Hand-over from the visit to the toy brand. They sell through shops and have everything made under contract. They want a battery toy tank that drives at a wall, climbs it, tumbles over and drives on, with nobody steering it. It is for children of five and up, who lose interest in a toy that they must keep picking up.

What they asked for:
- 100,000 a year, at no more than 6 US dollars ex works without cells.
- After each tumble it ends turret up and drives on, on clean, dry wood, lino and short carpet.
- It fits their carton insert, 200 mm long, 115 wide and 115 high, and weighs no more than 400 g with cells.
- At least 0.2 m/s on fresh cells, and it clears a 5 mm rug edge.
- It runs at 3 V on ordinary household cells, for 8 hours of play a set.
- A fall onto its wheels counts as 100 g. A finger pushing 30 N at the end of the main gun, up or down, breaks nothing.
- The main gun lifts through at least 20 degrees and the roof machine gun turns all round. Both stay put while it drives.
- Children will push it by hand and twist the wheels against each other. That must not strip the drive.
- EN 71 and EN 62115. The cells are reached only with a tool, and no small part comes loose when they are. Neither a reversed cell nor held wheels may make it hot.
- They own the tooling and may move it to another maker, so bought parts must be catalogue sizes.

Our side: we mould and assemble in house. Within an hour's drive we have toolmakers, die casters, screw-machine and heading shops, press shops, wire formers, rubber moulders, sheet-metal and tube benders, platers, printers and circuit-board assemblers, plus the usual motor and hardware dealers.

The designer's answer:

## What the wall asks for

The pieces add up to about 360 g with cells, and I size the loads for that. Hanging on its tyres against a wall, the toy needs 3.5 N × 32 mm = 0.11 N m at the axles. A 100 g fall puts 0.36 × 981 / 4 = 88 N on each wheel, and 130 N of cells on their door.

The floor matters as much as the motor. I expect the centre of mass about 51 mm ahead of the rear axle, with 114 mm between axles. If only the rear wheels drive, the nose lifts when μ × 32 = 51, so friction must reach 1.6. If the front tyres also climb the wall, 95μ² + 32μ = 51 and μ is 0.6, which rubber gives on a clean floor. All four wheels must drive.

## Choices weighed

| Question | Option | Result |
|---|---|---|
| Getting off its back | Wheels taller than the body, runs either way up | Ends turret down half the time |
| | Powered righting arm | A second drive to pay for |
| | **Lopsided bar and domed wheels** | No added moving piece |
| Driving both axles | A motor on each | Pays for two motors |
| | **One motor, shaft to both ends** | Chosen |
| Turning the corner to the axles | Worms, about 40% efficient overall | 0.10 N m on half-used cells: won't climb |
| | **Crown gears, 62% overall** | 0.16 N m on the same cells |
| Cells, at about 0.4 A in play | Two AA, about 2 Ah | 5 hours |
| | Two D, about 140 g each | 280 of the 400 g |
| | **Two C, 67 g each, about 5 Ah** | About 12 hours |

## Falling off its own back

The toy lands on its rear tyres and the roll bar. The bar's top slopes 27°, with its peak 15 mm left of centre. The centre of mass is then 65 mm up and only 8 mm inside the line from the peak to the right tyre, so 7° of roll tips it. A level bar of the same height would leave 25 mm, or 21°.

It then meets the wheels. Their outer ribs follow a sphere of 40 mm radius, centred 11 mm from the toy's middle plane. On its side, the toy has its mass 11 mm above that centre and can't rest. The mass must also lie below the axles, so that it rolls toward the tyres. Cells and motor therefore sit in a dropped belly, and deck and turret have 1.3 mm walls where the lower hull has 1.5. I expect the mass 2.7 mm below the axles.

A landing brings about 62 mJ, or 53 N at the peak. Its forward part, 32 N, acts 56 mm above the bar's feet. If one leg took it all, 2.5 mm wire would see 1,800 / 1.53 ≈ 1,200 MPa. Mild steel would stay bent, so the bar is hard-drawn spring wire. Under the deck each leg bends into a 26 mm foot that both hulls clamp.

## From 7,000 rpm to the tyres

The motor is a catalogue 260 size. The stages, all module 0.6, are 42/10, 40/10, 24/10 and 26/10, or 105 : 1.

- **Speed:** 7,000 / 105 = 67 rpm, or 0.22 m/s on 64 mm tyres.
- **Torque:** 3.5 mN m stalled × 105 × 0.62 = 0.23 N m on new cells, against 0.11.

The layshaft runs lengthwise over the valley between the cells. The two crown gears face opposite ways, so both axles turn the same way.

The train can be driven backwards, so a child may push the toy. If the axles are twisted against each other by their tyres, each tyre slips on its rim at about 0.13 N m. The axle gear's teeth then carry 260 / 7.8 = 33 N, about 24 MPa over 6.5 mm of face. That spares a clutch only while the child holds the tyres, not the domes. Each axle gear must therefore drive its axle through a slipping clutch, set between the 0.11 N m of a climb and the 0.26 N m of two tyres, which adds to the cost. With only one, the other gear would still take a twist against the running motor, 3.5 mN m × 105 / 0.62 = 0.59 N m.

Layshaft and gear pins sit in two acetal frames with closed bores, built and greased on the bench. Pressed-on plastic gears and wheels have bores 0.01 mm under their seats; knurls carry the torque.

## Materials and processes

At 100,000 a year moulds pay for themselves, and headed wire is cheaper than turned shafts. Hulls part at their seam and draw straight, with 0.6° or more of draft on most walls.

| Pieces | Material | Process |
|---|---|---|
| Hulls, turret, cupola, cannon, door, wheels | ABS | injection moulded |
| Drive cover, shaft cap, spur and crown gears | acetal | injection moulded |
| Idler and axle gears | PA6 | injection moulded |
| Tyres | natural rubber | compression moulded |
| Axles, layshaft, gear pins | steel C45 | cold headed |
| Axle bushes | brass C260 | cold headed |
| Pinions | brass C360 | turned and hobbed |
| Roll bar | spring steel | bent, nickel plated |
| Cell contacts | phosphor bronze | stamped |

## Guns that stay put

The cannon's trunnions lie in slots in the turret, closed by posts on the deck. A spring washer on each side presses with 8 N: 2 × 8 × 0.2 × 3 mm ≈ 10 mN m, far more than a few grams of barrel need. At the lower stop, 30 N at the muzzle becomes 30 × 36 / 15.5 = 70 N on a heel, and once the deck has given 0.2 mm, a rib under it passes this to the drive cover. At the upper stop, 30 × 36 / 9.1 ≈ 120 N meets a 2 mm buffer under the roof, whose stress is still to be worked out. The cupola turns on a peg with its own spring washer, which holds it with at least 5 × 0.2 × 3.6 mm = 3.6 mN m. Its gun reaches 23 mm; the roll bar is 24 mm away.

## Three volts, safely

A resettable fuse (0.5 A hold, 1.0 A trip) links the two front contacts. Three leads run in forks along the hull sides from contacts to switch, motor and back. Stalled on new cells, the motor draws 3 / (1.36 + 0.85) = 1.36 A, which trips the fuse. At the trip current it takes 1.0² × 1.36 = 1.4 W. Ribs beside each plus leaf hold off a reversed cell. The toggle switch is recessed under the tail.

The door has three tabs and one M3 screw in a trapped nut. A nylon washer on the thread keeps the screw in the door.

## Building and mending it

1. Lay the door's nut, rear axle, switch, motor and front axle in the lower hull, and slide the bushes in from the sides.
2. Lower the gearbox in, where its gears roll into mesh, and screw it down. Add the contacts.
3. Thread the roll bar through the deck, swing it upright, and screw on the turret with its guns.
4. Close the hulls with six screws, press on the wheels with their tyres, then fit cells and door.

The owner changes only cells. To take out the gearbox, open the hull, then undo its four screws and the front contacts with their fuse; each axle then lifts out with its wheels and bushes, the rear one once the switch's leads are eased aside.

## Check against the brief

- **Cost:** not costed. The single motor and passive righting serve it, but pieces, clutches and assembly must be priced against the 6 dollars before release.
- **Volume:** not shown. The processes suit 100,000 a year; cavities, cycle times and assembly hours have to be worked out.
- **Size:** met; 178 × 102.4 × 102.7 mm over tyres, hubs and bar, in 200 × 115 × 115.
- **Mass:** met on estimate; about 360 g of the 400 when the pieces are added up, without clutches. To be weighed.
- **Climb, tumble, drive on:** to be tested. On dusty or polished floors the wheels may spin. Set down at rest 105 to 125° from upright, it can stay in a shallow hollow between dome and bar; only ballast would cure that. This stays open until its weight and place are worked out, within the 40 g left for it and the clutches.
- **Speed:** met on a hard, level floor with fresh cells, 0.22 m/s against 0.2, as 0.25 A still leaves 9,000 × (1 − 0.25 × 2.21 / 3) = 7,300 rpm; on carpet to be tested.
- **Rug edge:** met; 6.6 mm under the door's thumb grip, against 5.
- **3 V:** met, 2 × 1.5 V in series. **Eight hours:** about 12 estimated, to be tested.
- **100 g fall:** to be tested, wheels first; I estimate 36 MPa in their webs, close to what ABS bears. The webs must be made thicker or deeper if they craze.
- **30 N on the gun:** to be tested at both stops.
- **Gun travel:** met, 25° against 20, and all round. **Staying put while driving:** met by the friction above; a hard landing may shift them.
- **Pushing and twisting:** not met; the clutches are still to be worked out, and then tested. Tooth stress is low while the tyres slip, but a child who grips the domes twists the drive without that slip. No clutch spares the knurls when two wheels of one axle are twisted; their grip is to be worked out too.
- **EN 71, EN 62115:** to be tested. Tool access, captive screw and reversed-cell ribs are in place. The bar's nickel must pass EN 71-3 or give way to another finish. Half-used cells stall at about 1.0 A and may not trip the fuse, so the motor's 1.4 W needs a heat test, as does a clutch that slips while one axle is held and the other runs. A climb draws about 0.7 A, above the hold current, so long runs of climbs need a test for false trips.
- **Catalogue parts:** met for motor, cells, switch, fuse and screws; the curved spring washers are still to be matched to a catalogue.

## Open points

- The model that follows still has both axle gears pressed fast, with no clutches. This holds up its release. The clutches' springs, rubbing faces and room beside the gears have to be worked out: to slip at 0.18 N m, two faces that rub at a radius of 2.8 mm with a friction of 0.2 need 180 / (2 × 0.2 × 2.8) = 160 N. A trial must then show that wear and the gearbox's grease leave the setting between 0.11 and 0.26 N m.

design.py (build123d, millimetres) builds the pieces and their assembly, and ends with product, the parts list, where each made piece names the folder of its shop programs. Its other words: bodies: what moves as one, the first standing still; joins: how the copies of a body hold; joints: a tree, each at 0 in the pose drawn; holds_by: the pair that keeps a setting, or hand, or load; flexible: thin and springy; stops: copies that meet at the end of a range; couples: gears, screws, belts and cables; rolls: how it runs on the floor; cables: drawn only; order: each copy with the way it comes from, and how far; show: about six seconds of the product at work; along: threaded on before the wire is fixed; yearly: how many are made in a year; spec: the ratings, loads, sizes and flows of such a product; turn: leaves its place by turning; drives: what moves each axis. Part 1 of 2:

FILE: design.py
"""A four-wheel-drive floor toy that climbs a wall, falls on its roll bar and tumbles back onto its wheels. The nose points to -x."""

import math

from build123d import *


# Mouldings in general
WALL = 1.5
TOP_WALL = 1.3  # deck and turret are light, so that the mass lies low
RIB = 1.2
EDGE_R = 0.8
DRAFT = 0.6  # degrees, on walls, ribs and bosses
RELIEF_DRAFT = 20  # degrees, on hatches, boxes and slats
PRESS = 0.01  # a plastic bore is this much smaller than its seat: the knurl cuts splines that carry the torque, and the hub is hardly stretched
KNURL = 0.15  # on the seat's diameter
PLAY, GEAR_PLAY = 0.15, 0.1  # on the diameter of a running fit: set by hand, and in the drive
SLOPE = math.tan(math.radians(DRAFT))

# Wheels and tyres; heights run outward from the inner flange
AXLE_X, AXLE_Z = 57, 32
AXLE_D, TIP_D, AXLE_L = 3.5, 2.6, 102
WHEEL_Y = 30.5
RIM_R, SEAT_R, BARREL_R = 30.3, 29, 27.2
FLANGE_T, TYRE_W, RIM_W, RING_TOP = 0.9, 6, 7.8, 8.6
DOME_R, DOME_TOP = 27.4, 19.8
SPOKES, SPOKE_W, SPOKE_H = 6, 1.5, 0.9
HUB_D, HUB_FROM, HUB_TOP, HUB_BOSS_D = 6.6, -1.1, DOME_TOP + SPOKE_H, 6.6
HUB_GRIP = 10  # each wheel is pressed home on the axle's shoulder, which leaves 0.8 of end float
WINDOW_AT, WINDOW_L, WINDOW_W = 18.6, 11.4, 10.2
WEBS, WEB_FROM = 3, 3
WEB_HUB_Z, WEB_R = 9.5, 23  # each web's edge is an arch that deepens toward the hub, where the landings bend the wheel most
TREAD_R, LUGS, LUG_W = 31, 24, 2.8
TYRE_GRIP = 0.7  # 2.5% of stretch holds 0.13 N m; the tyre is drawn as moulded, with its bore inside the seat
WHEEL_TURNS = {(-1, -1): 5, (-1, 1): 77, (1, -1): 52, (1, 1): 30}  # a window's angle above +x, by end and side

# Hull
HALF_W, SEAM_Z, BELLY_Z, OVERHANG_Z, DECK_Z = 28, 35.5, 10.5, 21.5, 51
NOSE_X, TAIL_X, TUB_X = -75, 77, -52
NOSE_SEAM_Z, SEAM_RAMP = 33, (-66, -62.5)  # the seam drops toward the nose behind the front wheels
CHIN_X, CHIN_HALF = -62.5, 17.5
KEEL_R, KEEL_Z, NOSE_R = 24, 8.4, 6
TAIL_R = 3
PAN_Z, PAN_HALF = 7.5, 15.5  # the belly drops toward its middle, so that cells and motor lie low
FENDER_Y, FENDER_R, FENDER_Z, FENDER_STEP, SHOULDER_Z = 18.5, 11, 46, -40, 48.5
GLACIS_Z, BROW_X, BROW_Z, DECK_FROM, DECK_TO, DECK_HALF = 34, -62, 46.6, -36, 24, 24.3
ENGINE_Z, ENGINE_HALF, ENGINE_TO = 50, 18, 73
LAMP_X, LAMP_Y, LAMP_Z, LAMP_D, LENS_D, LENS_H = -70.5, 11.5, 45.3, 4.4, 3.2, 0.15  # a flat lens
GUARD_X, GUARD_D, GUARD_T = -68.3, 8, 1.6
PORT_X, PORT_D = -67, 6
HATCH_X, HATCH_Y, HATCH_L, HATCH_W, HATCH_H = -51.5, 7.5, 11, 8.5, 0.7
BOX_Y = 20.3
FENDER_BOXES = [(-62, -47, 26.1, FENDER_Z, 1), (-35, -23, 23.3, DECK_Z, 0.7), (29, 52, 26.1, SHOULDER_Z, 1.6), (56, 71, 26.1, SHOULDER_Z, 0.9)]  # from, to, outer side, foot, height
BROW_SEAM_X, DECK_EDGE_R = -59, 3
GRILLE_X, GRILLE_L, GRILLE_W, SLATS, SLAT_W, SLAT_H = 47, 21, 28, 8, 1.6, 0.6
LOUVRE_X, LOUVRE_PITCH, LOUVRES = 66, 4, 3
FILLER_X, FILLER_Y, FILLER_W, FILLER_H = 64, -6, 5, 0.9

# Screws and their bosses
SCREW_D, SCREW_L, PILOT_D, CLEAR_D, BOSS_D = 2.6, 8, 2.1, 2.9, 5.2
SMALL_D, SMALL_L, SHORT_L, SMALL_PILOT_D, SMALL_CLEAR_D, SMALL_BOSS_D = 2.2, 6.5, 5, 1.8, 2.5, 4.4
PILLAR_D, WELL_D, SOCKET_H = 8.2, 5.5, 1
HULL_SCREWS, HULL_JOINT_Z = [(x, y) for x in (-65.5, 68.5) for y in (-21, 21)], 32.5
BAY_SCREWS, BAY_JOINT_Z = [(14, -13), (14, 13)], 40.5  # they hold the hulls together over the roll bar's feet
TURRET_SCREWS, TURRET_JOINT_Z = [(6, -11), (6, 11)], 60
PAD_D, PAD_T = 15, 2.2  # the deck is thicker round the turret's pillars
COVER_SCREWS, COVER_JOINT_Z = [(-33, -18.5), (-33, 18.5)], 22
CAP_SCREWS = [(45, -5), (45, 5)]

# Turret
ROOF_Z, TURRET_LEAN, SHOULDER_R, SKIRT_W, SKIRT_H = 74, 6, 3.4, 0.9, 1.4
TURRET_X, TURRET_HALF, FLANK_R, TURRET_FRONT_R, TURRET_REAR_R = -2, 22.4, 34.5, 10, 20
BUSTLE_FROM, BUSTLE_TO, BUSTLE_HALF, BUSTLE_R, BUSTLE_Z = 8, 27, 13.5, 5, 73.6
CAN_FROM, CAN_TO, CAN_Y, CAN_Z = 19, 24, 17, 61.5
CUPOLA_X, CUPOLA_Z, RING_D = -7.5, 75.5, 24.6
ROOF_HATCH, ROOF_HATCH_D, VENT, VENT_D = (9.5, -5), 9, (14, 5.5), 4.4
SCOPE_X, SCOPE_Y, SCOPE_L, SCOPE_W, SCOPE_TURN = -5, 14.6, 8, 3, 8

# Cupola; heights from its seat
CUPOLA_R, CUPOLA_LIP, CONE_R, CROWN_R, CUPOLA_H = 11.3, 1.6, 10, 5.6, 12
HOUSING_X, HOUSING_HALF, HOUSING_H, HOUSING_R = -12.3, 4.8, 9.7, 1
GUN_Z, GUN_BORE, GUN_BORE_L = 7.3, 2.2, 2
GUN_STEPS = [(-17.5, 2.4), (-21, 1.9), (-23, 2.4)]  # where each step ends, and its radius
PEG_D, PEG_GAP, PEG_WASHER_T = 5, 0.7, 0.8
PEG_END_Z = ROOF_Z - TOP_WALL - PEG_GAP

# Cannon; lengths from its pivot
PIVOT_X, PIVOT_Z, DROOP, ELEVATION = -20, 61.4, 4, 25
DRUM_X, DRUM_R, DRUM_SIDE_R, DRUM_HALF, BAND_HALF = -5.3, 9.8, 9.3, 9, 4.5
COLLAR_X, COLLAR_R, BARREL_ROOT_R, MUZZLE_X, MUZZLE_R, MUZZLE_BORE_R = -19.5, 6.2, 5.2, -36, 3.4, 2.3
SIGHT_X, SIGHT_Z, SIGHT_W = -15.5, 8.3, 2.6
TRUNNION_D, TRUNNION_Y, EAR_R, CHEEK_Y, CHEEK_TO = 4, 11.2, 4.4, 9.6, -14.5
SPRING_T, SPRING_GAP, SPRING_BITE = 0.15, CHEEK_Y - DRUM_HALF, 0.1  # a curved washer on each trunnion, drawn into the cheek that it presses
HEEL_X, HEEL_W, BUFFER_T, BUFFER_H = -15.5, 3.2, 2, 3  # the stops: a heel meets the deck, the drum's back a buffer under the roof
LOWERED, RAISED = math.radians(DROOP), math.radians(ELEVATION - DROOP)
HEEL_Z = (PIVOT_Z - DECK_Z + HEEL_X * math.sin(LOWERED)) / math.cos(LOWERED)
ROOF_EDGE_X = PIVOT_X + (DRUM_R + 0.2 - (ROOF_Z - WALL - PIVOT_Z) * math.cos(RAISED)) / math.sin(RAISED)  # clears the raised drum

# Roll bar
BAR_D, BAR_X, BAR_Y, BAR_CORNER_Z, BAR_SLOPE, BAR_KNEE_R = 2.5, 18, 20, 104.6, 27, 7
BAR_PEAK_R = 5  # the tightest bend that spring wire takes
BAR_TOE_X, BAR_HOLE_D, BAR_SEAT_D = -8, 2.8, 2.55  # under the deck each leg bends forward into a foot
BAR_FOOT_Z = DECK_Z - WALL / 2 - BAR_PEAK_R
BAR_SEATS, BAR_SEAT_L = (-6, 11), 3.5  # both hulls close on heel and toe: 50 N and 6 MPa in a landing

# Gear train, module 0.6: motor to idler 4.2, to layshaft 4, to each crown gear 2.4, to its axle 2.6; 105 : 1 in all
MODULE, PRESSURE_ANGLE, BACKLASH, SHIFT = 0.6, 20, 0.1, 0.3
PINION_TEETH, IDLER_TEETH, SPUR_TEETH, CROWN_TEETH, AXLE_TEETH = 10, 42, 40, 24, 26
RATIO = IDLER_TEETH * SPUR_TEETH * CROWN_TEETH * AXLE_TEETH / PINION_TEETH**4
MOTOR_CENTRES, SPUR_CENTRES, AXLE_CENTRES = (MODULE * (PINION_TEETH + teeth) / 2 for teeth in (IDLER_TEETH, SPUR_TEETH, AXLE_TEETH))
LONG_TOOTH, ROOT_FLARE = 0.15, 0.08  # the last stage's teeth reach deeper, in modules; moulded teeth widen at the root
MOTOR_Z, SHAFT_Z = 18.7, 38.5
IDLER_Z = (MOTOR_Z + SHAFT_Z + (MOTOR_CENTRES**2 - SPUR_CENTRES**2) / (SHAFT_Z - MOTOR_Z)) / 2
IDLER_Y = -math.sqrt(SPUR_CENTRES**2 - (SHAFT_Z - IDLER_Z) ** 2)
CROWN_BEHIND = math.sqrt(AXLE_CENTRES**2 - (SHAFT_Z - AXLE_Z) ** 2)
CROWNS = [(CROWN_BEHIND - AXLE_X, 1), (CROWN_BEHIND + AXLE_X, -1)]  # x and side; on opposite sides they turn the same way
PINION_L, BORE_LEAD_IN = 5, 0.3
PINION_BORE = 1.98  # tight on the 2 mm shafts, and pressed flush with their ends
FINE_KNURL = 0.05  # on the diameter of both ends of the layshaft: it bites into the brass pinions, and passes through the journals
GEAR_HUB_D, WEB_T = 4.6, 1.6
IDLER_NOSE, IDLER_FROM, IDLER_STEP, IDLER_TO = -21.8, -19.4, -14.6, -12  # x of its hub's end, its pinion and its wheel
SPUR_NOSE, SPUR_FROM, SPUR_TO, SPUR_HUB_D = -20.8, -18.7, -15.4, 5.6
CROWN_GEAR_R, CROWN_MESH_R = 8.3, 7.5
CROWN_TOOTH = [(6.8, 0.4, 0.95), (7.4, 0.42, 1.57), (8.4, 0.22, 1.9)]  # radius, and the tooth's width at tip and root
CROWN_TIP, CROWN_ROOT = (MODULE * (PINION_TEETH / 2 + SHIFT + depth) for depth in (-1, 1.25))
CROWN_NOSE, CROWN_BEARING, CROWN_BACK, CROWN_END = -4.05, 1.5, 5.4, 13.45  # these and the axle gear's faces from the layshaft
AXLE_GEAR_FROM, AXLE_GEAR_TO, AXLE_HUB_D = 6.2, 12.7, 7.4
SHAFT_D = 2
SHAFT_FROM, SHAFT_TO = (x + side * (CROWN_MESH_R - PINION_L / 2) for x, side in CROWNS)
SEAT_RISE, COLLAR_RISE, COLLAR_T = 0.2, 1.4, 0.8  # a gear passes freely along the wire, and is pressed on a raised seat up to a collar
PIN_D, PIN_L, PIN_HEAD_D, PIN_HEAD_T, PIN_HOLE = 2, 24, 3.6, 0.6, 1.96  # idler and crown gears turn on fixed pins
IDLER_PIN_X, PIN_FLOAT = IDLER_TO + 0.2, 0.3  # a rib of the hull stands this far behind each pin's head
POINT = 0.3  # the chamfer on axles, layshaft and pins
BUSH_BORE, BUSH_D, BUSH_L, BUSH_FLANGE_D, BUSH_FLANGE_T = AXLE_D + GEAR_PLAY, 5, 3, 6.8, 1

# Gearbox: two acetal frames with closed bores carry layshaft and pins, and go into the hull as one
FRAME_Z, FRAME_T, FORK_Z, FORK_END = 42.7, 2, 35.2, 3.7
FORK_IN, FORK_OUT = -4.3, 13.5  # the faces between which a crown gear runs
BRACE_X, BRACE_Z = 4.4, 36.5  # behind the front pin
COVER_WALLS, COVER_HALF, COVER_FOOT_Z = [(-36.5, -34), (-24, -22)], FORK_OUT + FRAME_T, 24.5  # x from and to
CAP_FROM, CAP_WALL_X, CAP_HALF = 41.5, 52, 8
JOURNALS, JOURNAL_HALF = [(-38, -34), (51, 55)], 2.6  # x from and to
PIN_POST_Y, PIN_POST_T, PIN_POST_L = 15.8, 2, 12  # a post of the lower hull takes each crown gear's pin, and so fixes its distance from the axle

# Motor, size 260, and its cradle
MOTOR_X, MOTOR_D, MOTOR_FLATS, MOTOR_L, MOTOR_CAP = -19.75, 24.2, 18.3, 26.9, 6
MOTOR_BOSS_D, MOTOR_BOSS_H, MOTOR_SHAFT_D, MOTOR_SHAFT_L = 8, 2, 2, 8
TAB_Y, TAB_L, TAB_W, TAB_T = 8, 3.5, 2.4, 0.4
SADDLES, SADDLE_HALF, SADDLE_Z, TIE_Z = [sum(wall) / 2 for wall in COVER_WALLS], 14.5, 20.6, 19
CAPACITOR_D, CAPACITOR_T, CAPACITOR_Z, LEG_D = 4, 1.5, 7, 0.5

# Cell bay for two IEC R14 (C) cells
CELL_D, CELL_L, NUB_D, NUB_H = 26.2, 50, 7, 1.5
CELL_X, CELL_Y, CELL_Z = 19, 13.15, 22.2
BAY_FROM, BAY_TO, BAY_HALF, BAY_TOP, BAY_BEVEL, VALLEY_Z = -8.5, 46.5, 26.35, 35.6, 7.5, 30.6
FLOOR_Z = PAN_Z + WALL
FINGER_HALF, FINGER_Z = 21, 17  # with the door off, a finger reaches 8 mm of each cell's end
SIGN_X, SIGN_L, SIGN_W, SIGN_DEPTH = 14, 5, 1.2, 0.4  # plus and minus in the bay's roof
GUARD_Y, GUARD_RAMP = 4.3, 4  # ribs beside each plus leaf let only a cell's pip reach it
STRIP_T, STRIP_W, STRIP_R, LEAF_WINDOW = 0.6, 8, 1.2, 3.2
CONTACT_X, CONTACT_Z = 20.5, 41.5  # each contact screw from the cells' middle, and its boss
LEAF_LEAN, LEAD_IN, LEAD_IN_L, TAIL_L, EYE_AT, EYE_D = 6, 30, 4, 8, 6, 1.4
LEAF_FREE = 3.5  # degrees that a leaf is bent further than it sits: 4.4 N on the longest cell, 1.8 N on the shortest
FUSE_X, FUSE_D, FUSE_T, FUSE_PITCH = 13, 7.9, 3.1, 5.1  # it links the two front contacts, and lies between ribs of both hulls
FUSE_Z = CONTACT_Z + STRIP_T + LEG_D / 2

# Battery door, shut by a captive M3 screw in a trapped nut
DOOR_T, DOOR_GAP, DOOR_FROM, SPINE_T, SPINE_H = 2, 0.2, BAY_FROM - WALL - 0.3, 2, 8
DOOR_TABS, DOOR_TAB_L = [(-25.8, -22.4), (-5.5, 5.5), (22.4, 25.8)], 3  # y from and to
GRIP_X, GRIPS, GRIP_PITCH, GRIP_L, GRIP_W, GRIP_H = 35, 5, 2.5, 16, 1, 0.4
DOOR_SCREW_X, DOOR_SCREW_Z, DOOR_BOSS_D, DOOR_WELL_D, DOOR_HOLE_D = 53, 9.7, 9.4, 6.4, 3.4
DOOR_SCREW_D, DOOR_SCREW_L, DOOR_HEAD_D, DOOR_HEAD_H = 3, 12, 5.6, 2.4
DOOR_NUT_Z, DOOR_NUT_FLATS, DOOR_NUT_H = 19, 5.5, 2.4
KEEPER_D, KEEPER_T = 6, 0.5  # a nylon washer grips the thread and backs out with the screw, 5.3 down the door's well

# Miniature toggle switch, M6 x 0.75, sunk into the underside of the tail, and its leads
SWITCH_X, SWITCH_Y, SWITCH_Z, PANEL_T, RECESS_D, SWITCH_HOLE = 66.6, 11.1, 28, 2, 11.6, 6.2
SWITCH_D, SWITCH_BUSH, SWITCH_L, SWITCH_W, SWITCH_H, SWITCH_COVER_T = 6, 9, 13.2, 7.9, 9.7, 0.6
KEYWAY_W, KEYWAY_H, NUT_FLATS, NUT_H = 0.96, 0.45, 8, 2
LEVER_PIVOT, LEVER_REACH, LEVER_BALL_R, LEVER_ROOT_R, LEVER_TIP_R, SWITCH_THROW = 6.9, 11.1, 2.16, 1, 1.5, 25
LUG_PITCH, LUG_T, LUG_B, LUG_L, LUG_EYE_AT, LUG_EYE_D = 4.7, 0.8, 2, 4.2, 2.7, 1.26
LEAD_D, LEAD_Y, LEAD_Z, FORK_H = 1.1, 23.7, 38.5, 2.5
FORKS = {"red": [(47.2, 21.4)], "yellow": [(47.2, LEAD_Y), (BAR_SEATS[0], LEAD_Y)], "black": [(BAR_SEATS[0], -LEAD_Y), (22, -LEAD_Y)]}  # the forks that hold each lead

UP, DOWN = (Align.CENTER, Align.CENTER, Align.MIN), (Align.CENTER, Align.CENTER, Align.MAX)
SIDES = (-1, 1)


def post(x, y, d, root, tip, draft=DRAFT):
    """A round boss or core pin, d across at its tip and drafted toward its root."""
    with BuildPart() as boss:
        with Locations(Plane((x, y, root), z_dir=(0, 0, tip - root))):
            Cone(d / 2 + math.tan(math.radians(draft)) * abs(tip - root), d / 2, abs(tip - root), align=UP)
    return boss.part


def pin(x, y, d, z0, z1):
    """A straight hole or peg."""
    with BuildPart() as peg:
        with Locations((x, y, min(z0, z1))):
            Cylinder(d / 2, abs(z1 - z0), align=UP)
    return peg.part


def pilot(x, y, d, mouth, floor):
    """A cored hole for a tapping screw, d across half a screw's length in."""
    return post(x, y, d - 2 * SLOPE * (abs(floor - mouth) - SCREW_L / 2), mouth, floor)


def rib(x0, x1, y0, y1, root, tip, draft=DRAFT):
    """A block that has the given outline at its tip and is drafted toward its root."""
    with BuildPart() as block:
        for z, grow in ((root, 2 * math.tan(math.radians(draft)) * abs(tip - root)), (tip, 0)):
            with BuildSketch(Plane.XY.offset(z)):
                with Locations(((x0 + x1) / 2, (y0 + y1) / 2)):
                    Rectangle(abs(x1 - x0) + grow, abs(y1 - y0) + grow)
        loft(ruled=True)
    return block.part


def prism(plane, corners, reach, inset=0.0):
    """An outline of (u, v) or (u, v, radius) corners, set in by inset and drawn out to both sides of a plane."""
    with BuildPart() as bar:
        with BuildSketch(plane) as outline:
            add(Face(Wire.make_polygon([c[:2] for c in corners])))
            if inset:
                offset(amount=-inset, kind=Kind.INTERSECTION)
            for u, v, radius in (c for c in corners if len(c) == 3):
                fillet(outline.vertices().sort_by_distance((u, v, 0))[0], radius - inset)
        extrude(amount=reach, both=True)
    return bar.part


def mirrored(half):
    """A section's corners from those of its +y half."""
    return [*half, *[(-c[0], *c[1:]) for c in reversed(half)]]


def notch(plane, d, start, end, height):
    """A round-bottomed, drafted seat about the plane's normal, open toward the plane's y."""
    flare = d / 2 + SLOPE * height
    with BuildPart() as seat:
        with BuildSketch(plane.offset(start)):
            with BuildLine():
                ThreePointArc((-d / 2, 0), (0, -d / 2), (d / 2, 0))
                Polyline((d / 2, 0), (flare, height), (-flare, height), (-d / 2, 0))
            make_face()
        extrude(amount=end - start)
    return seat.part


def screw_well(x, y, mouth, joint):
    """What is cored out of a screw pillar: the head's well, the shank's hole and the socket that locates the boss."""
    way = math.copysign(1, joint - mouth)
    with BuildPart() as well:
        add(post(x, y, WELL_D, mouth - way, joint - way * WALL))
        add(pin(x, y, CLEAR_D, joint - way * 2 * WALL, joint + way * SOCKET_H))
        add(post(x, y, BOSS_D + 0.25, joint + way * 2 * SOCKET_H, joint))
    return well.part


def above_seam():
    """All that lies above the seam between the two hulls."""
    far = 2 * TAIL_X
    return prism(Plane.XZ, [(-far, NOSE_SEAM_Z), (SEAM_RAMP[0], NOSE_SEAM_Z), (SEAM_RAMP[1], SEAM_Z), (far, SEAM_Z), (far, far), (-far, far)], far)


def belly(inset=0.0):
    """All that lies above the belly, or so far inside it."""
    fall, far = (BELLY_Z - PAN_Z) / (HALF_W - PAN_HALF), 2 * HALF_W
    return prism(Plane.YZ, mirrored([(PAN_HALF, PAN_Z), (far, PAN_Z + fall * (far - PAN_HALF)), (far, far)]), 2 * TAIL_X, inset)


def tub(inset=0.0):
    """The lower hull's outer body, or what lies inset within it."""
    top, foot = SEAM_Z + 5, PAN_Z - 1
    lean = SLOPE * (SEAM_Z - foot)
    step_x = BAY_TO + WALL + lean / 2
    side = [(NOSE_X - 0.4, top), (NOSE_X + 0.6, OVERHANG_Z, NOSE_R), (TUB_X - 0.3, OVERHANG_Z), (TUB_X, foot), (step_x, foot),
            (step_x + 0.2, OVERHANG_Z), (TAIL_X - 0.8, OVERHANG_Z, TAIL_R), (TAIL_X + 0.3, top)]
    with BuildPart() as body:
        add(prism(Plane.XZ, side, HALF_W + 2, inset))
        add(rib(NOSE_X - 2, TAIL_X + 2, -HALF_W + lean + inset, HALF_W - lean - inset, top, foot), mode=Mode.INTERSECT)
        add(belly(inset), mode=Mode.INTERSECT)
        if not inset:
            fillet([e for e in body.edges() if abs(e.center().Y) > HALF_W - 1 and e.center().Z < top - 1], EDGE_R - 0.3)
        add(rib(CHIN_X + inset, TUB_X + 5, -CHIN_HALF + inset, CHIN_HALF - inset, OVERHANG_Z + 3, BELLY_Z + inset))
        with BuildSketch(Plane.YZ.offset(CHIN_X + inset)):
            with Locations((0, KEEL_Z + KEEL_R)):
                Circle(KEEL_R - inset)
            with Locations((0, BELLY_Z + inset)):
                Rectangle(2 * KEEL_R, KEEL_R, align=(Align.CENTER, Align.MAX), mode=Mode.INTERSECT)
        extrude(amount=TUB_X + 5 - CHIN_X)
    return body.part


def bay(outset=0.0):
    """The room of the two cells, open below, with a valley under the layshaft; outset gives its wall."""
    foot, bevel_z = PAN_Z - 3, BAY_TOP - BAY_BEVEL
    half = [(BAY_HALF + SLOPE * (bevel_z - foot), foot), (BAY_HALF, bevel_z), (BAY_HALF - BAY_BEVEL, BAY_TOP), (BAY_BEVEL, BAY_TOP),
            (BAY_BEVEL - BAY_TOP + VALLEY_Z, VALLEY_Z)]
    with BuildPart() as room:
        add(prism(Plane.YZ, mirrored(half), AXLE_X, -outset))
        add(rib(BAY_FROM - outset, BAY_TO + outset, -2 * HALF_W, 2 * HALF_W, foot, BAY_TOP + 2 * WALL), mode=Mode.INTERSECT)
    return room.part


def lengthwise(y, z, opening=1):
    """A plane across an axis along x; its y points up, or down."""
    return Plane((0, y, z), x_dir=(0, opening, 0), z_dir=(1, 0, 0))


def crosswise(x, z, side):
    """A plane across an axis along y, facing one side; its y points up."""
    return Plane((x, 0, z), x_dir=(-side, 0, 0), z_dir=(0, side, 0))


def funnel(plane, d, start, end, mouth):
    """A seat that is open upward, with a lead-in at its mouth."""
    with BuildPart() as seat:
        add(notch(plane, d, start, end, mouth + 1))
        add(prism(plane.offset((start + end) / 2), mirrored([(d / 2 - 0.2, mouth - 0.7), (d / 2 + 0.7, mouth + 0.2), (d / 2 + 0.7, mouth + 1)]), (end - start) / 2))
    return seat.part


def axle_seat(x, side):
    """The slot in a hull side that takes an axle bush."""
    return notch(crosswise(x, AXLE_Z, side), BUSH_D + 0.04, HALF_W - BUSH_L - 1, HALF_W + 1, 5)


def bar_seat(x, side, root):
    """The half of a seat for the roll bar's foot that one hull carries."""
    way, half = math.copysign(1, BAR_FOOT_Z - root), BAR_D / 2 + RIB
    with BuildPart() as seat:
        add(rib(x - BAR_SEAT_L / 2, x + BAR_SEAT_L / 2, side * BAR_Y - half, side * BAR_Y + half, root, BAR_FOOT_Z - way * 0.2))
        add(notch(lengthwise(side * BAR_Y, BAR_FOOT_Z, way), BAR_SEAT_D, x - BAR_SEAT_L, x + BAR_SEAT_L, 1), mode=Mode.SUBTRACT)
    return seat.part


def door_tab(y0, y1, play=0.0):
    """A tab that lies on the floor ahead of the bay, or with play its way under the bay's front wall."""
    with BuildPart() as tab:
        add(rib(DOOR_FROM - DOOR_TAB_L - play, DOOR_FROM + DOOR_TAB_L, y0 - play, y1 + play, PAN_Z, FINGER_Z, 0))
        add(belly(WALL), mode=Mode.INTERSECT)
        add(belly(WALL + DOOR_T + play), mode=Mode.SUBTRACT)
    return tab.part


def door_rebate():
    """The door's room in the belly, and the finger's in the bay's rear wall."""
    with BuildPart() as room:
        add(rib(DOOR_FROM, BAY_TO + 2 * WALL, -BAY_HALF - 0.15, BAY_HALF + 0.15, PAN_Z - 1, FINGER_Z, 0))
        add(belly(WALL), mode=Mode.SUBTRACT)
        add(rib(BAY_TO - 1, BAY_TO + 2 * WALL, -FINGER_HALF, FINGER_HALF, PAN_Z, FINGER_Z))
    return room.part


def plus_guard(side, y):
    """One of the ribs that stop a reversed cell short of a plus leaf; a ramp leads the cell past it."""
    face, wall, foot = CELL_X + side * (CELL_L / 2 - NUB_H), CELL_X + side * (BAY_TO - CELL_X + WALL / 2), CELL_Z - GUARD_RAMP
    top = BAY_TOP + WALL / 2
    outline = [(face, top), (face + side * SLOPE * (top - CELL_Z), CELL_Z), (wall - side * WALL, foot), (wall, foot), (wall, top)]
    return prism(Plane.XZ, outline, HALF_W) & rib(BAY_FROM - WALL, BAY_TO + WALL, y - RIB / 2, y + RIB / 2, top + 1, foot - 1)


def polarity(side):
    """A plus and a minus over the ends of one cell."""
    with BuildPart() as signs:
        with BuildSketch(Plane.XY.offset(BAY_TOP)):
            with Locations([(CELL_X + end * SIGN_X, side * CELL_Y) for end in SIDES]):
                Rectangle(SIGN_W, SIGN_L)
            with Locations((CELL_X + side * SIGN_X, side * CELL_Y)):
                Rectangle(SIGN_L, SIGN_W)
        extrude(amount=SIGN_DEPTH)
    return signs.part


def motor_section(start, end, opening):
    """The room of the motor's can, open upward or downward."""
    plane = lengthwise(0, MOTOR_Z, opening)
    with BuildPart() as room:
        add(notch(plane, MOTOR_D + 0.1, start, end, MOTOR_D))
        with Locations(plane * Pos(0, -MOTOR_FLATS / 2)):
            Box(2 * MOTOR_D, 2 * MOTOR_D, 2 * TAIL_X, align=(Align.CENTER, Align.MIN, Align.CENTER), mode=Mode.INTERSECT)
    return room.part


CONTACT_SCREWS = [(CELL_X + end * CONTACT_X, side * CELL_Y) for end in SIDES for side in SIDES]
PIN_TOP_Z = SHAFT_Z + PIN_D / 2


def make_lower_hull():
    """The tub, with cell bay, motor cradle, seats for axles, gearbox, roll bar and switch, and screw pillars."""
    front_x, front_side = CROWNS[0]
    with BuildPart() as inside:
        add(bay(WALL))
        add(rib(DOOR_FROM - RIB, BAY_FROM, -HALF_W, HALF_W, PAN_Z, FINGER_Z, 0) - belly(2 * WALL))  # sill over the door's front edge
        for x in (-AXLE_X, AXLE_X):
            for side in SIDES:
                add(rib(x - BUSH_D + 0.8, x + BUSH_D - 0.8, side * (HALF_W - BUSH_L), side * HALF_W, OVERHANG_Z, SEAM_Z - 1.1))
        for x, y in HULL_SCREWS:
            add(post(x, y, PILLAR_D, OVERHANG_Z, HULL_JOINT_Z + SOCKET_H))
        for x, y in BAY_SCREWS:
            add(post(x, y, PILLAR_D, BAY_TOP, BAY_JOINT_Z + SOCKET_H))
        for x, y in COVER_SCREWS:
            add(post(x, y, BOSS_D, PAN_Z, COVER_JOINT_Z))
            add(rib(x - RIB / 2, x + RIB / 2, math.copysign(SADDLE_HALF - RIB / 2, y), math.copysign(HALF_W, y), PAN_Z, TIE_Z))
        for x, y in CAP_SCREWS:
            add(post(x, y, SMALL_BOSS_D, VALLEY_Z, FRAME_Z))
            add(rib(x - 2 * SMALL_BOSS_D, x, y - RIB / 2, y + RIB / 2, VALLEY_Z, FRAME_Z - 2))
        for x, y in CONTACT_SCREWS:
            add(post(x, y, SMALL_BOSS_D, VALLEY_Z, CONTACT_Z))
        for (x, side), end, root in zip(CROWNS, (front_x + PIN_POST_L / 2, TAIL_X), (PAN_Z, OVERHANG_Z)):
            near, far = side * PIN_POST_Y, side * (PIN_POST_Y + PIN_POST_T)
            add(rib(x - PIN_POST_L / 2, end, near, far, root, HULL_JOINT_Z))
            add(rib(x - PIN_POST_L / 2, x + PIN_POST_L / 2, near, far, HULL_JOINT_Z - 1, PIN_TOP_Z))
            add(funnel(crosswise(x, SHAFT_Z, side), PIN_D + 0.04, PIN_POST_Y - 1, PIN_POST_Y + PIN_POST_T + 1, PIN_D / 2), mode=Mode.SUBTRACT)
        add(rib(front_x - RIB / 2, front_x + RIB / 2, front_side * (PIN_POST_Y + 1), front_side * HALF_W, PAN_Z, HULL_JOINT_Z - 1))  # ties the front post to the side
        add(rib(IDLER_PIN_X + PIN_HEAD_T + PIN_FLOAT, BAY_FROM, IDLER_Y - RIB / 2, IDLER_Y + RIB / 2, PAN_Z, IDLER_Z + PIN_D))  # keeps the idler's pin from backing out
        for side in SIDES:
            for x in BAR_SEATS:
                add(bar_seat(x, side, VALLEY_Z))
            add(rib(*SADDLES, side * (SADDLE_HALF - RIB), side * (SADDLE_HALF - 0.1), PAN_Z, TIE_Z))
            add(rib(FUSE_X - FUSE_D / 3, FUSE_X + FUSE_D / 3, side * SHAFT_D, side * (SHAFT_D + RIB), VALLEY_Z, FUSE_Z - FUSE_T / 2))
        forks = [fork for lead in FORKS.values() for fork in lead]
        for x, y in forks:
            add(rib(x - RIB / 2, x + RIB / 2, y - RIB - LEAD_D / 2, y + RIB + LEAD_D / 2, BAY_TOP - BAY_BEVEL, LEAD_Z + FORK_H))
        for x, y in forks:
            add(notch(lengthwise(y, LEAD_Z), LEAD_D - 0.1, x - RIB, x + RIB, 2 * FORK_H), mode=Mode.SUBTRACT)
        add(post(SWITCH_X, SWITCH_Y, RECESS_D + 2 * RIB, OVERHANG_Z, SWITCH_Z))
        add(rib(SWITCH_X, TAIL_X, SWITCH_Y - RIB / 2, SWITCH_Y + RIB / 2, OVERHANG_Z, SWITCH_Z))  # ties the switch's seat to the tail
    with BuildPart() as cradle:
        for x in SADDLES:
            add(rib(x - RIB / 2, x + RIB / 2, -SADDLE_HALF, SADDLE_HALF, PAN_Z, SADDLE_Z))
        add(motor_section(MOTOR_X - MOTOR_L, MOTOR_X, 1), mode=Mode.SUBTRACT)
        add(rib(MOTOR_X + 0.3, MOTOR_X + 0.3 + RIB, -MOTOR_BOSS_D, MOTOR_BOSS_D, PAN_Z, MOTOR_Z))
        add(notch(lengthwise(0, MOTOR_Z), MOTOR_BOSS_D + 0.1, MOTOR_X, MOTOR_X + MOTOR_BOSS_H, 5), mode=Mode.SUBTRACT)
        back = MOTOR_X - MOTOR_L - TAB_L / 2 - 0.3
        add(rib(back - 2 * WALL, back, -RIB / 2, RIB / 2, PAN_Z, MOTOR_Z))  # stops the motor's rear boss
    with BuildPart() as hull:
        add(tub())
        add(above_seam(), mode=Mode.SUBTRACT)
        add(tub(WALL), mode=Mode.SUBTRACT)
        with BuildPart(mode=Mode.PRIVATE) as within:
            add(tub(WALL / 2))
            add(rib(NOSE_X, TAIL_X, -HALF_W, HALF_W, SEAM_Z + 1, DECK_Z))
        add(inside.part & within.part)
        add(cradle.part & within.part)
        add(bay(), mode=Mode.SUBTRACT)
        add(door_rebate(), mode=Mode.SUBTRACT)
        add(post(DOOR_SCREW_X, 0, DOOR_BOSS_D, OVERHANG_Z + 1, FINGER_Z))
        add(rib(BAY_TO + 1, DOOR_SCREW_X, -DOOR_NUT_FLATS / 2, DOOR_NUT_FLATS / 2, OVERHANG_Z + 1, FINGER_Z))
        with BuildSketch(Plane.XY.offset(DOOR_NUT_Z)):
            with Locations((DOOR_SCREW_X, 0)):
                RegularPolygon(DOOR_NUT_FLATS / 2 + 0.1, 6, major_radius=False)
        extrude(amount=OVERHANG_Z + WALL - DOOR_NUT_Z, taper=-DRAFT, mode=Mode.SUBTRACT)
        add(pin(DOOR_SCREW_X, 0, DOOR_HOLE_D, FINGER_Z, DOOR_NUT_Z), mode=Mode.SUBTRACT)
        for y0, y1 in DOOR_TABS:
            add(door_tab(y0, y1, 0.3), mode=Mode.SUBTRACT)
        for side in SIDES:
            y = side * CELL_Y
            for x in (-AXLE_X, AXLE_X):
                add(axle_seat(x, side), mode=Mode.SUBTRACT)
            for x, way in ((BAY_FROM, 1), (BAY_TO, -1)):  # windows for the contact leaves
                add(rib(x, x + way * LEAF_WINDOW, y - STRIP_W / 2 - 0.1, y + STRIP_W / 2 + 0.1, BAY_TOP + 2 * WALL, BAY_TOP - 1), mode=Mode.SUBTRACT)
            for flank in SIDES:
                add(plus_guard(side, y + flank * (GUARD_Y + RIB / 2)))
            add(polarity(side), mode=Mode.SUBTRACT)
        for x, y in HULL_SCREWS:
            add(screw_well(x, y, OVERHANG_Z, HULL_JOINT_Z), mode=Mode.SUBTRACT)
        for x, y in BAY_SCREWS:
            add(screw_well(x, y, BAY_TOP, BAY_JOINT_Z), mode=Mode.SUBTRACT)
        for x, y in COVER_SCREWS:
            add(pilot(x, y, PILOT_D, COVER_JOINT_Z, BELLY_Z), mode=Mode.SUBTRACT)
        for x, y in CAP_SCREWS:
            add(pin(x, y, SMALL_PILOT_D, FRAME_Z - SMALL_L, FRAME_Z), mode=Mode.SUBTRACT)
        for x, y in CONTACT_SCREWS:
            add(pin(x, y, SMALL_PILOT_D, CONTACT_Z - SHORT_L, CONTACT_Z), mode=Mode.SUBTRACT)
        add(post(SWITCH_X, SWITCH_Y, RECESS_D, OVERHANG_Z - 1, SWITCH_Z - PANEL_T), mode=Mode.SUBTRACT)
        with BuildSketch(Plane.XY.offset(SWITCH_Z)):
            with Locations((SWITCH_X, SWITCH_Y)):
                Circle(SWITCH_HOLE / 2)
            with Locations((SWITCH_X + SWITCH_D / 2, SWITCH_Y)):  # a key keeps the switch from turning
                Rectangle(2 * (KEYWAY_H - 0.1), KEYWAY_W - 0.15, mode=Mode.SUBTRACT)
        extrude(amount=-PANEL_T, mode=Mode.SUBTRACT)
    return hull.part


def upper_body(inset=0.0):
    """The upper hull's outer body: fenders, the glacis between them, the turret deck and the engine deck."""
    foot, high = NOSE_SEAM_Z - 4, DECK_Z + 5
    fenders = [(NOSE_X - 0.2, foot), (TAIL_X + 0.4, foot), (TAIL_X - 0.8, SHOULDER_Z, TAIL_R), (FENDER_STEP + 2, SHOULDER_Z),
               (FENDER_STEP, FENDER_Z), (NOSE_X + 0.6, FENDER_Z, FENDER_R)]
    glacis = [(NOSE_X - 0.2, foot), (DECK_FROM + 5, foot), (DECK_FROM + 5, DECK_Z), (DECK_FROM, DECK_Z), (BROW_X, BROW_Z, 5), (NOSE_X + 0.05, GLACIS_Z)]
    deck_side = [(DECK_FROM - 8, foot), (DECK_TO + 3, foot), (DECK_TO + 3, SHOULDER_Z - 1), (DECK_TO, DECK_Z), (DECK_FROM, DECK_Z), (DECK_FROM - 8, FENDER_Z - 1)]
    deck_section = mirrored([(DECK_HALF + 2.5, foot), (DECK_HALF + 2.5, SHOULDER_Z - 1), (DECK_HALF, DECK_Z, DECK_EDGE_R)])
    sides = mirrored([(HALF_W - SLOPE * (z - SEAM_Z), z) for z in (foot, high)])
    with BuildPart() as body:
        add(prism(Plane.XZ, fenders, HALF_W + 2, inset))
        add(prism(Plane.YZ, sides, TAIL_X + 2, inset), mode=Mode.INTERSECT)
        if not inset:
            rim = [e for e in body.edges() if abs(e.center().Y) > HALF_W - 1 and e.center().Z > foot + 1]
            fillet(rim, EDGE_R)
        front = prism(Plane.XZ, glacis, HALF_W, inset)
        add(rib(NOSE_X - 2, BROW_X + 3, -FENDER_Y - inset, FENDER_Y + inset, high, foot + inset + 1, 1.5) - front, mode=Mode.SUBTRACT)
        add(front & rib(NOSE_X - 3, 0, -FENDER_Y + 0.6 + inset, FENDER_Y - 0.6 - inset, FENDER_Z - 3, DECK_Z + 1, 8))
        add(prism(Plane.XZ, deck_side, HALF_W, inset) & prism(Plane.YZ, deck_section, TAIL_X, inset))
        add(rib(DECK_TO - 5, ENGINE_TO - inset, -ENGINE_HALF + inset, ENGINE_HALF - inset, FENDER_Z - 1, ENGINE_Z - inset, RELIEF_DRAFT))
        add(rib(DECK_TO - 4, BUSTLE_TO + 0.2 - inset, -BUSTLE_HALF + inset, BUSTLE_HALF - inset, FENDER_Z, DECK_Z - inset, RELIEF_DRAFT))  # plinth under the bustle
    return body.part


def arch(x0, x1, y, d):
    """A lamp body or its guard: round above the lamp's axis, drafted down to the glacis."""
    return notch(lengthwise(y, LAMP_Z, -1), d, x0, x1, LAMP_Z - SEAM_Z)


def make_upper_hull():
    """The deck with its lamps, hatches, boxes and grilles; its tongues hold the axle bushes, gear pins and roll bar down."""
    rise = math.atan2(DECK_Z - BROW_Z, DECK_FROM - BROW_X)
    front_deck = Plane((HATCH_X, 0, BROW_Z + (HATCH_X - BROW_X) * math.tan(rise)), x_dir=(math.cos(rise), 0, math.sin(rise)), z_dir=(-math.sin(rise), 0, math.cos(rise)))
    steep = math.atan2(BROW_Z - GLACIS_Z, BROW_X - NOSE_X)
    nose = Plane((PORT_X, 0, BROW_Z + (PORT_X - BROW_X) * math.tan(steep)), x_dir=(math.cos(steep), 0, math.sin(steep)), z_dir=(-math.sin(steep), 0, math.cos(steep)))
    with BuildPart() as inside:
        for x, y in HULL_SCREWS:
            add(post(x, y, BOSS_D, DECK_Z, HULL_JOINT_Z))
        for x, y in TURRET_SCREWS:
            add(post(x, y, PAD_D, DECK_Z, DECK_Z - PAD_T, RELIEF_DRAFT))
        for x, y in BAY_SCREWS:
            add(post(x, y, BOSS_D, DECK_Z, BAY_JOINT_Z))
            add(rib(x - 2 * RIB, x - RIB, y, math.copysign(BAR_Y - BAR_D / 2 - 0.5, y), DECK_Z, BAR_FOOT_Z + 0.5))  # ties the heel's seat to the screw
        for x, side in CROWNS:
            add(rib(x - PIN_D - 1, x + PIN_D + 1, side * (PIN_POST_Y + 0.1), side * (PIN_POST_Y + 0.1 + WALL), DECK_Z, PIN_TOP_Z))
            behind = FORK_IN - FRAME_T - PIN_HEAD_T - PIN_FLOAT
            add(rib(x - PIN_D, x + PIN_D, side * behind, side * (behind - RIB), DECK_Z, SHAFT_Z - 0.5))  # keeps the pin from backing out
        add(rib(FUSE_X - RIB / 2, FUSE_X + RIB / 2, -FUSE_D / 2, FUSE_D / 2, DECK_Z, FUSE_Z + FUSE_T / 2 + 0.3))
        for side in SIDES:
            for x in BAR_SEATS:
                add(bar_seat(x, side, DECK_Z))
            for x in (-AXLE_X, AXLE_X):
                add(rib(x - BUSH_D / 2 + 0.2, x + BUSH_D / 2 - 0.2, side * (HALF_W - BUSH_L), side * HALF_W, DECK_Z, AXLE_Z + BUSH_D / 2))
        x = PIVOT_X + HEEL_X
        add(rib(x, x + RIB, -2 * HEEL_W, 2 * HEEL_W, DECK_Z, FRAME_Z + FRAME_T + 0.2))  # leads the heel's load into the drive cover
    with BuildPart() as hull:
        add(upper_body())
        for side in SIDES:
            y = side * LAMP_Y
            add(arch(LAMP_X - 1, BROW_X + 3, y, LAMP_D) & rib(LAMP_X + 0.1, 0, -HALF_W, HALF_W, SEAM_Z, DECK_Z))
            add(arch(LAMP_X, BROW_X, y, GUARD_D) & rib(GUARD_X, GUARD_X + GUARD_T, -HALF_W, HALF_W, SEAM_Z, DECK_Z))
            with Locations(Plane((LAMP_X - LENS_H, y, LAMP_Z), z_dir=(1, 0, 0))):
                Cylinder(LENS_D / 2, WALL, align=UP)
            for x0, x1, outer, z, high in FENDER_BOXES:
                add(rib(x0, x1, side * BOX_Y, side * outer, z - 0.3, z + high, RELIEF_DRAFT))
            add(front_deck * rib(-HATCH_L / 2, HATCH_L / 2, side * (HATCH_Y - HATCH_W / 2), side * (HATCH_Y + HATCH_W / 2), -0.3, HATCH_H, RELIEF_DRAFT))
        add(front_deck * rib(-HATCH_L / 2 - 2, HATCH_L, -RIB / 2, RIB / 2, -0.3, HATCH_H, RELIEF_DRAFT))  # the gun's travelling rest
        seam = BROW_SEAM_X - HATCH_X
        add(front_deck * rib(seam - 0.3, seam + 0.3, 1.5 - FENDER_Y, FENDER_Y - 1.5, -0.3, 0.3, RELIEF_DRAFT))  # the glacis plate's seam
        with Locations(nose.offset(-PORT_D * 0.45)):
            Sphere(PORT_D * 2 / 3)  # bow gun port
        with Locations((GRILLE_X, 0, 0)):
            with GridLocations(0, GRILLE_W / SLATS, 1, SLATS):
                add(rib(-GRILLE_L / 2, GRILLE_L / 2, -SLAT_W / 2, SLAT_W / 2, ENGINE_Z - 0.3, ENGINE_Z + SLAT_H, RELIEF_DRAFT))
        with Locations((LOUVRE_X, 0, 0)):
            with GridLocations(LOUVRE_PITCH, 0, LOUVRES, 1):
                add(rib(-SLAT_W / 2, SLAT_W / 2, -GRILLE_W / 2, GRILLE_W / 2, ENGINE_Z - 0.3, ENGINE_Z + SLAT_H, RELIEF_DRAFT))
        add(rib(FILLER_X - FILLER_W / 2, FILLER_X + FILLER_W / 2, FILLER_Y - FILLER_W / 2, FILLER_Y + FILLER_W / 2, ENGINE_Z - 0.3, ENGINE_Z + FILLER_H, RELIEF_DRAFT))
        for x, y in TURRET_SCREWS:
            add(post(x, y, PILLAR_D, DECK_Z - 0.5, TURRET_JOINT_Z + SOCKET_H))
        for side in SIDES:  # posts that close the trunnion seats
            add(rib(PIVOT_X - TRUNNION_D / 2 + 0.1, PIVOT_X + TRUNNION_D / 2 - 0.1, side * (CHEEK_Y + 0.1), side * TRUNNION_Y, DECK_Z - 0.5, PIVOT_Z - (TRUNNION_D + PLAY) / 2))
        add(above_seam(), mode=Mode.INTERSECT)
        add(upper_body(TOP_WALL), mode=Mode.SUBTRACT)
        add(inside.part & upper_body(WALL / 2))
        half = MODULE * SPUR_TEETH / 3
        add(rib(SPUR_FROM - 1, SPUR_TO + 1, -half, half, DECK_Z + 1, DECK_Z - WALL - 1), mode=Mode.SUBTRACT)  # the spur gear reaches into the turret
        for x, y in TURRET_SCREWS:
            add(screw_well(x, y, DECK_Z - PAD_T, TURRET_JOINT_Z), mode=Mode.SUBTRACT)
        for x, y in HULL_SCREWS:
            add(pilot(x, y, PILOT_D, HULL_JOINT_Z, (SHOULDER_Z if x > 0 else FENDER_Z - 1) - WALL), mode=Mode.SUBTRACT)
        for x, y in BAY_SCREWS:
            add(pilot(x, y, PILOT_D, BAY_JOINT_Z, DECK_Z - WALL), mode=Mode.SUBTRACT)
        for side in SIDES:
            add(pin(BAR_X, side * BAR_Y, BAR_HOLE_D, DECK_Z - WALL, DECK_Z), mode=Mode.SUBTRACT)
    return hull.part


def turret_egg(foot, height, inset, lean):
    """The turret's egg-shaped plan, drawn up with leaning sides."""
    with BuildPart() as egg:
        with BuildSketch(Plane.XY.offset(foot)) as plan:
            for side, mode in zip(SIDES, (Mode.ADD, Mode.INTERSECT)):
                with Locations((TURRET_X, side * (FLANK_R - TURRET_HALF))):
                    Circle(FLANK_R - inset, mode=mode)
            for end, radius in zip(SIDES, (TURRET_FRONT_R, TURRET_REAR_R)):
                fillet([v for v in plan.vertices() if abs(v.Y) < 1e-3 and v.X * end > 0], radius - inset)
        extrude(amount=height, taper=lean)
    return egg.part


def turret_body(inset=0.0):
    """The turret's outer body: the egg with a rounded shoulder, and the bustle behind it with a can on each side."""
    foot = DECK_Z - 2 * inset
    with BuildPart() as egg:
        add(turret_egg(foot, ROOF_Z - inset - foot, inset * (1 - 2 * math.tan(math.radians(TURRET_LEAN))), TURRET_LEAN))
        fillet(egg.edges().group_by(Axis.Z)[-1], SHOULDER_R - inset)
    with BuildPart() as bustle:
        with BuildSketch(Plane.XY.offset(foot)):
            with Locations(((BUSTLE_FROM + BUSTLE_TO) / 2, 0)):
                RectangleRounded(BUSTLE_TO - BUSTLE_FROM - 2 * inset, 2 * (BUSTLE_HALF - inset), BUSTLE_R - inset)
        extrude(amount=BUSTLE_Z - inset - foot, taper=2)
        fillet(bustle.edges().group_by(Axis.Z)[-1], SHOULDER_R - 1 - inset)
        add(egg.part)
        add(rib(CAN_FROM + inset, CAN_TO - inset, inset - CAN_Y, CAN_Y - inset, foot, CAN_Z - inset, 1))
    return bustle.part


def embrasure():
    """The opening of the mantlet, up to the roof's edge."""
    lean = SLOPE * (ROOF_Z + 1 - PIVOT_Z)
    return rib(TURRET_X - FLANK_R, ROOF_EDGE_X - SLOPE * (WALL + 1), -CHEEK_Y + lean, CHEEK_Y - lean, DECK_Z - 1, ROOF_Z + 1)


def make_turret():
    """A shell whose slotted cheeks take the cannon's trunnions."""
    across = Plane((PIVOT_X, 0, PIVOT_Z), x_dir=(1, 0, 0), z_dir=(0, 1, 0))
    cheeks = [(CHEEK_Y - SLOPE * (z - PIVOT_Z), z) for z in (DECK_Z, ROOF_Z)] + [(TRUNNION_Y + 0.3, ROOF_Z), (TRUNNION_Y, DECK_Z)]
    with BuildPart() as inside:
        for side in SIDES:
            add(prism(Plane.YZ, [(side * y, z) for y, z in cheeks], AXLE_X) & rib(TURRET_X - FLANK_R, CHEEK_TO, -HALF_W, HALF_W, ROOF_Z, DECK_Z))
        add(notch(across, TRUNNION_D + PLAY, -TRUNNION_Y - 1, TRUNNION_Y + 1, PIVOT_Z - DECK_Z + 1), mode=Mode.SUBTRACT)
        x = PIVOT_X + DRUM_R * math.sin(RAISED) + SLOPE * BUFFER_H / 2
        add(rib(x, x + BUFFER_T, -CHEEK_Y - 0.5, CHEEK_Y + 0.5, ROOF_Z, ROOF_Z - WALL - BUFFER_H))
        for x, y in TURRET_SCREWS:
            add(post(x, y, BOSS_D, ROOF_Z, TURRET_JOINT_Z))
    with BuildPart() as turret:
        add(turret_body())
        add(turret_egg(DECK_Z, SKIRT_H, -SKIRT_W, 45))  # blends into the deck
        add(post(CUPOLA_X, 0, RING_D, ROOF_Z - 0.5, CUPOLA_Z))
        add(post(*ROOF_HATCH, ROOF_HATCH_D, ROOF_Z - 1, ROOF_Z + 0.7))
        with Locations((*ROOF_HATCH, 0)):
            add(rib(-RIB / 2, RIB / 2, -2, 2, ROOF_Z, CUPOLA_Z - 0.1, RELIEF_DRAFT))  # the hatch's handle
        add(post(*VENT, VENT_D, ROOF_Z - 1, CUPOLA_Z - 0.1))
        for side in SIDES:  # periscope hoods
            with Locations(Location((SCOPE_X, side * SCOPE_Y, 0), (0, 0, side * SCOPE_TURN))):
                add(rib(-SCOPE_L / 2, SCOPE_L / 2, -SCOPE_W / 2, SCOPE_W / 2, ROOF_Z - 0.6, ROOF_Z + 0.8, RELIEF_DRAFT))
        add(turret_body(TOP_WALL), mode=Mode.SUBTRACT)
        add(embrasure(), mode=Mode.SUBTRACT)
        add(inside.part & turret_body(WALL / 2))
        add(pin(CUPOLA_X, 0, PEG_D + 0.35, ROOF_Z - WALL, CUPOLA_Z), mode=Mode.SUBTRACT)
        for x, y in TURRET_SCREWS:
            add(pilot(x, y, PILOT_D, TURRET_JOINT_Z, ROOF_Z - WALL - 0.5), mode=Mode.SUBTRACT)
    return turret.part

def cupola_body(inset=0.0):
    """The cupola's cone and the gun housing on its front."""
    foot = -2 * inset
    with BuildPart() as body:
        with BuildSketch(Plane.XZ) as cone:
            Polygon((0, foot), (CONE_R + 1 - 1.1 * inset - foot * 0.5, foot), (CROWN_R - 0.6 * inset, CUPOLA_H - inset), (0, CUPOLA_H - inset), align=None)
            fillet(cone.vertices().sort_by_distance((CROWN_R, CUPOLA_H, 0))[0], 4 - inset)
        revolve(axis=Axis.Z)
        side = [(HOUSING_X, -3), (CROWN_R, -3), (CROWN_R - 1.5, CUPOLA_H + 0.3, 5), (-5.5, CUPOLA_H + 0.3, 14), (HOUSING_X + 0.2, HOUSING_H)]
        section = mirrored([(HOUSING_HALF + 0.2, foot - inset), (HOUSING_HALF - 0.5, CUPOLA_H + 3)])
        with BuildPart() as housing:
            add(prism(Plane.XZ, side, CUPOLA_R, inset) & prism(Plane.YZ, section, 2 * CUPOLA_R, inset))
            if not inset:
                fillet([e for e in housing.edges() if abs(e.center().Y) > 1 and e.center().Z > 1 and e.center().X > HOUSING_X + 1], HOUSING_R)
    return body.part


def make_cupola():
    peg_end = PEG_END_Z - CUPOLA_Z
    with BuildPart() as cupola:
        add(post(0, 0, 2 * CUPOLA_R + 0.1, 0, CUPOLA_LIP))
        fillet(cupola.edges().group_by(Axis.Z)[-1], EDGE_R)
        add(cupola_body())
        with BuildSketch(Plane.XY.offset(GUN_Z)):
            start = HOUSING_X + 1
            for end, radius in GUN_STEPS:
                with Locations((end, 0)):
                    Rectangle(start - end, radius, align=(Align.MIN, Align.MIN))
                start = end
        revolve(axis=Axis((0, 0, GUN_Z), (1, 0, 0)))
        with Locations(Plane((GUN_STEPS[-1][0], 0, GUN_Z), z_dir=(1, 0, 0))):
            Cylinder(GUN_BORE / 2, GUN_BORE_L, align=UP, mode=Mode.SUBTRACT)
        add(cupola_body(WALL - 0.2), mode=Mode.SUBTRACT)
        add(post(0, 0, PEG_D, CUPOLA_H - 1, peg_end))
        add(pilot(0, 0, PILOT_D, peg_end, CUPOLA_H - WALL), mode=Mode.SUBTRACT)
    return cupola.part


def drum(radius, half):
    """A D-shaped mantlet, open toward the pivot's plane and drafted along the barrel."""
    with BuildPart() as body:
        with BuildSketch(Plane.XZ):
            with BuildLine():
                ThreePointArc((DRUM_X, radius - SLOPE * -DRUM_X), (DRUM_X - radius, 0), (DRUM_X, -radius + SLOPE * -DRUM_X))
                Polyline((DRUM_X, -radius + SLOPE * -DRUM_X), (0, -radius), (0, radius), (DRUM_X, radius - SLOPE * -DRUM_X))
            make_face()
        extrude(amount=half, both=True)
        add(prism(Plane.XY, [(0, -half), (0, half), (COLLAR_X, half + SLOPE * COLLAR_X), (COLLAR_X, -half - SLOPE * COLLAR_X)], 2 * radius), mode=Mode.INTERSECT)
    return body.part


def cannon_bore(outset=0.0):
    """The room inside mantlet and barrel."""
    with BuildPart() as room:
        add(drum(DRUM_SIDE_R - WALL + outset, DRUM_HALF - WALL + outset))
        with BuildSketch(Plane.XY):
            Polygon((MUZZLE_X, 0), (DRUM_X, 0), (DRUM_X, COLLAR_R - WALL + outset), (COLLAR_X + WALL, COLLAR_R - WALL - 0.3 + outset),
                    (COLLAR_X, BARREL_ROOT_R - WALL + outset), (MUZZLE_X, MUZZLE_BORE_R + outset), align=None)
        revolve(axis=Axis.X)
    return room.part


def make_cannon():
    with BuildPart() as cannon:
        add(drum(DRUM_SIDE_R, DRUM_HALF))
        add(drum(DRUM_R, BAND_HALF))
        with BuildSketch(Plane.XY) as barrel:
            Polygon((MUZZLE_X, 0), (DRUM_X, 0), (DRUM_X, COLLAR_R + 0.3), (COLLAR_X, COLLAR_R), (COLLAR_X, BARREL_ROOT_R), (MUZZLE_X, MUZZLE_R), align=None)
            fillet([barrel.vertices().sort_by_distance(p)[0] for p in ((COLLAR_X, COLLAR_R, 0), (MUZZLE_X, MUZZLE_R, 0))], 0.4)
        revolve(axis=Axis.X)
        add(Plane.YZ * rib(-SIGHT_W / 2, SIGHT_W / 2, COLLAR_R - 1, SIGHT_Z, DRUM_X - 3, SIGHT_X))
        add(Plane.YZ * rib(-HEEL_W / 2, HEEL_W / 2, 1 - COLLAR_R, -HEEL_Z, DRUM_X - 1, HEEL_X))
        add(cannon_bore(), mode=Mode.SUBTRACT)
        for side in SIDES:
            with Locations(Plane((0, side * (DRUM_HALF - WALL), 0), x_dir=(1, 0, 0), z_dir=(0, side, 0))):
                Cylinder(EAR_R, WALL, align=UP)
                Cylinder(TRUNNION_D / 2, TRUNNION_Y - DRUM_HALF + WALL, align=UP)
    return cannon.part


def dome(outset=0.0):
    """The ball that the wheel's face is a cap of."""
    sag = DOME_TOP - RING_TOP
    radius = (DOME_R**2 + sag**2) / (2 * sag)
    with BuildPart() as cap:
        with BuildSketch(Plane.XZ):
            with Locations((0, DOME_TOP - radius)):
                Circle(radius + outset)
            with Locations((0, WEB_FROM)):
                Rectangle(BARREL_R + 1, 2 * DOME_TOP, align=(Align.MIN, Align.MIN), mode=Mode.INTERSECT)
        revolve(axis=Axis.Z)
    return cap.part


def make_wheel():
    """A ribbed dome that the toy rolls over, on a rim with a channel for the tyre."""
    with BuildPart() as spokes:
        with PolarLocations(0, SPOKES, 180 / SPOKES):
            add(rib(HUB_D / 2 - 0.5, DOME_R - 0.2, -SPOKE_W / 2, SPOKE_W / 2, RIM_W, HUB_TOP + 1, 0))
        add(post(0, 0, HUB_BOSS_D, DOME_TOP - 1, HUB_TOP + 1))  # rounded with the ribs, so that the toy can't stand on it
        add(dome(SPOKE_H), mode=Mode.INTERSECT)
    with BuildPart() as web:
        inner, outer = HUB_D / 2 - 0.5, BARREL_R + 0.3
        with BuildSketch(Plane.XZ):
            with BuildLine():
                RadiusArc((inner, WEB_HUB_Z), (outer, WEB_FROM), WEB_R)
                Polyline((outer, WEB_FROM), (outer, DOME_TOP), (inner, DOME_TOP), (inner, WEB_HUB_Z))
            make_face()
        extrude(amount=RIB, both=True)
        add(rib(0, SEAT_R, -RIB / 2 + 0.1, RIB / 2 - 0.1, DOME_TOP, 0), mode=Mode.INTERSECT)
        add(dome(-WALL / 2), mode=Mode.INTERSECT)
    with BuildPart() as wheel:
        add(dome())
        split(bisect_by=Plane.XY.offset(RIM_W - 0.5), keep=Keep.TOP)
        with BuildSketch(Plane.XZ) as rim:
            Polygon((0, 0), (RIM_R, 0), (RIM_R, FLANGE_T), (SEAT_R, FLANGE_T), (SEAT_R, FLANGE_T + TYRE_W), (RIM_R, FLANGE_T + TYRE_W), (RIM_R, RIM_W),
                    (RIM_R - 1, RING_TOP), (DOME_R + 0.7, RING_TOP), (DOME_R + 0.3, RING_TOP - 0.4), (0, RING_TOP - 0.4), align=None)
        revolve(axis=Axis.Z)
        add(spokes.part)
        add((dome(-WALL) + pin(0, 0, 2 * SEAT_R, 0, WEB_FROM + 1)) & post(0, 0, 2 * BARREL_R - 1, 0, DOME_TOP, 1.5), mode=Mode.SUBTRACT)
        add(post(0, 0, HUB_D, DOME_TOP - 1, HUB_FROM, 0.8))
        with PolarLocations(0, WEBS, 180 / SPOKES):
            add(web.part)
        with BuildSketch(Plane.XY.offset(RIM_W)):
            with PolarLocations(WINDOW_AT, SPOKES):
                Ellipse(WINDOW_L / 2, WINDOW_W / 2)
        extrude(amount=DOME_TOP, mode=Mode.SUBTRACT)
        add(pin(0, 0, TIP_D - PRESS, HUB_FROM, HUB_TOP + 1), mode=Mode.SUBTRACT)
        add(post(0, 0, AXLE_D + 0.05, HUB_FROM, HUB_TOP - HUB_GRIP), mode=Mode.SUBTRACT)  # guides the axle, and stops its shoulder
        chamfer(wheel.edges().group_by(Axis.Z)[0].sort_by(SortBy.RADIUS)[0], BORE_LEAD_IN)
    return wheel.part
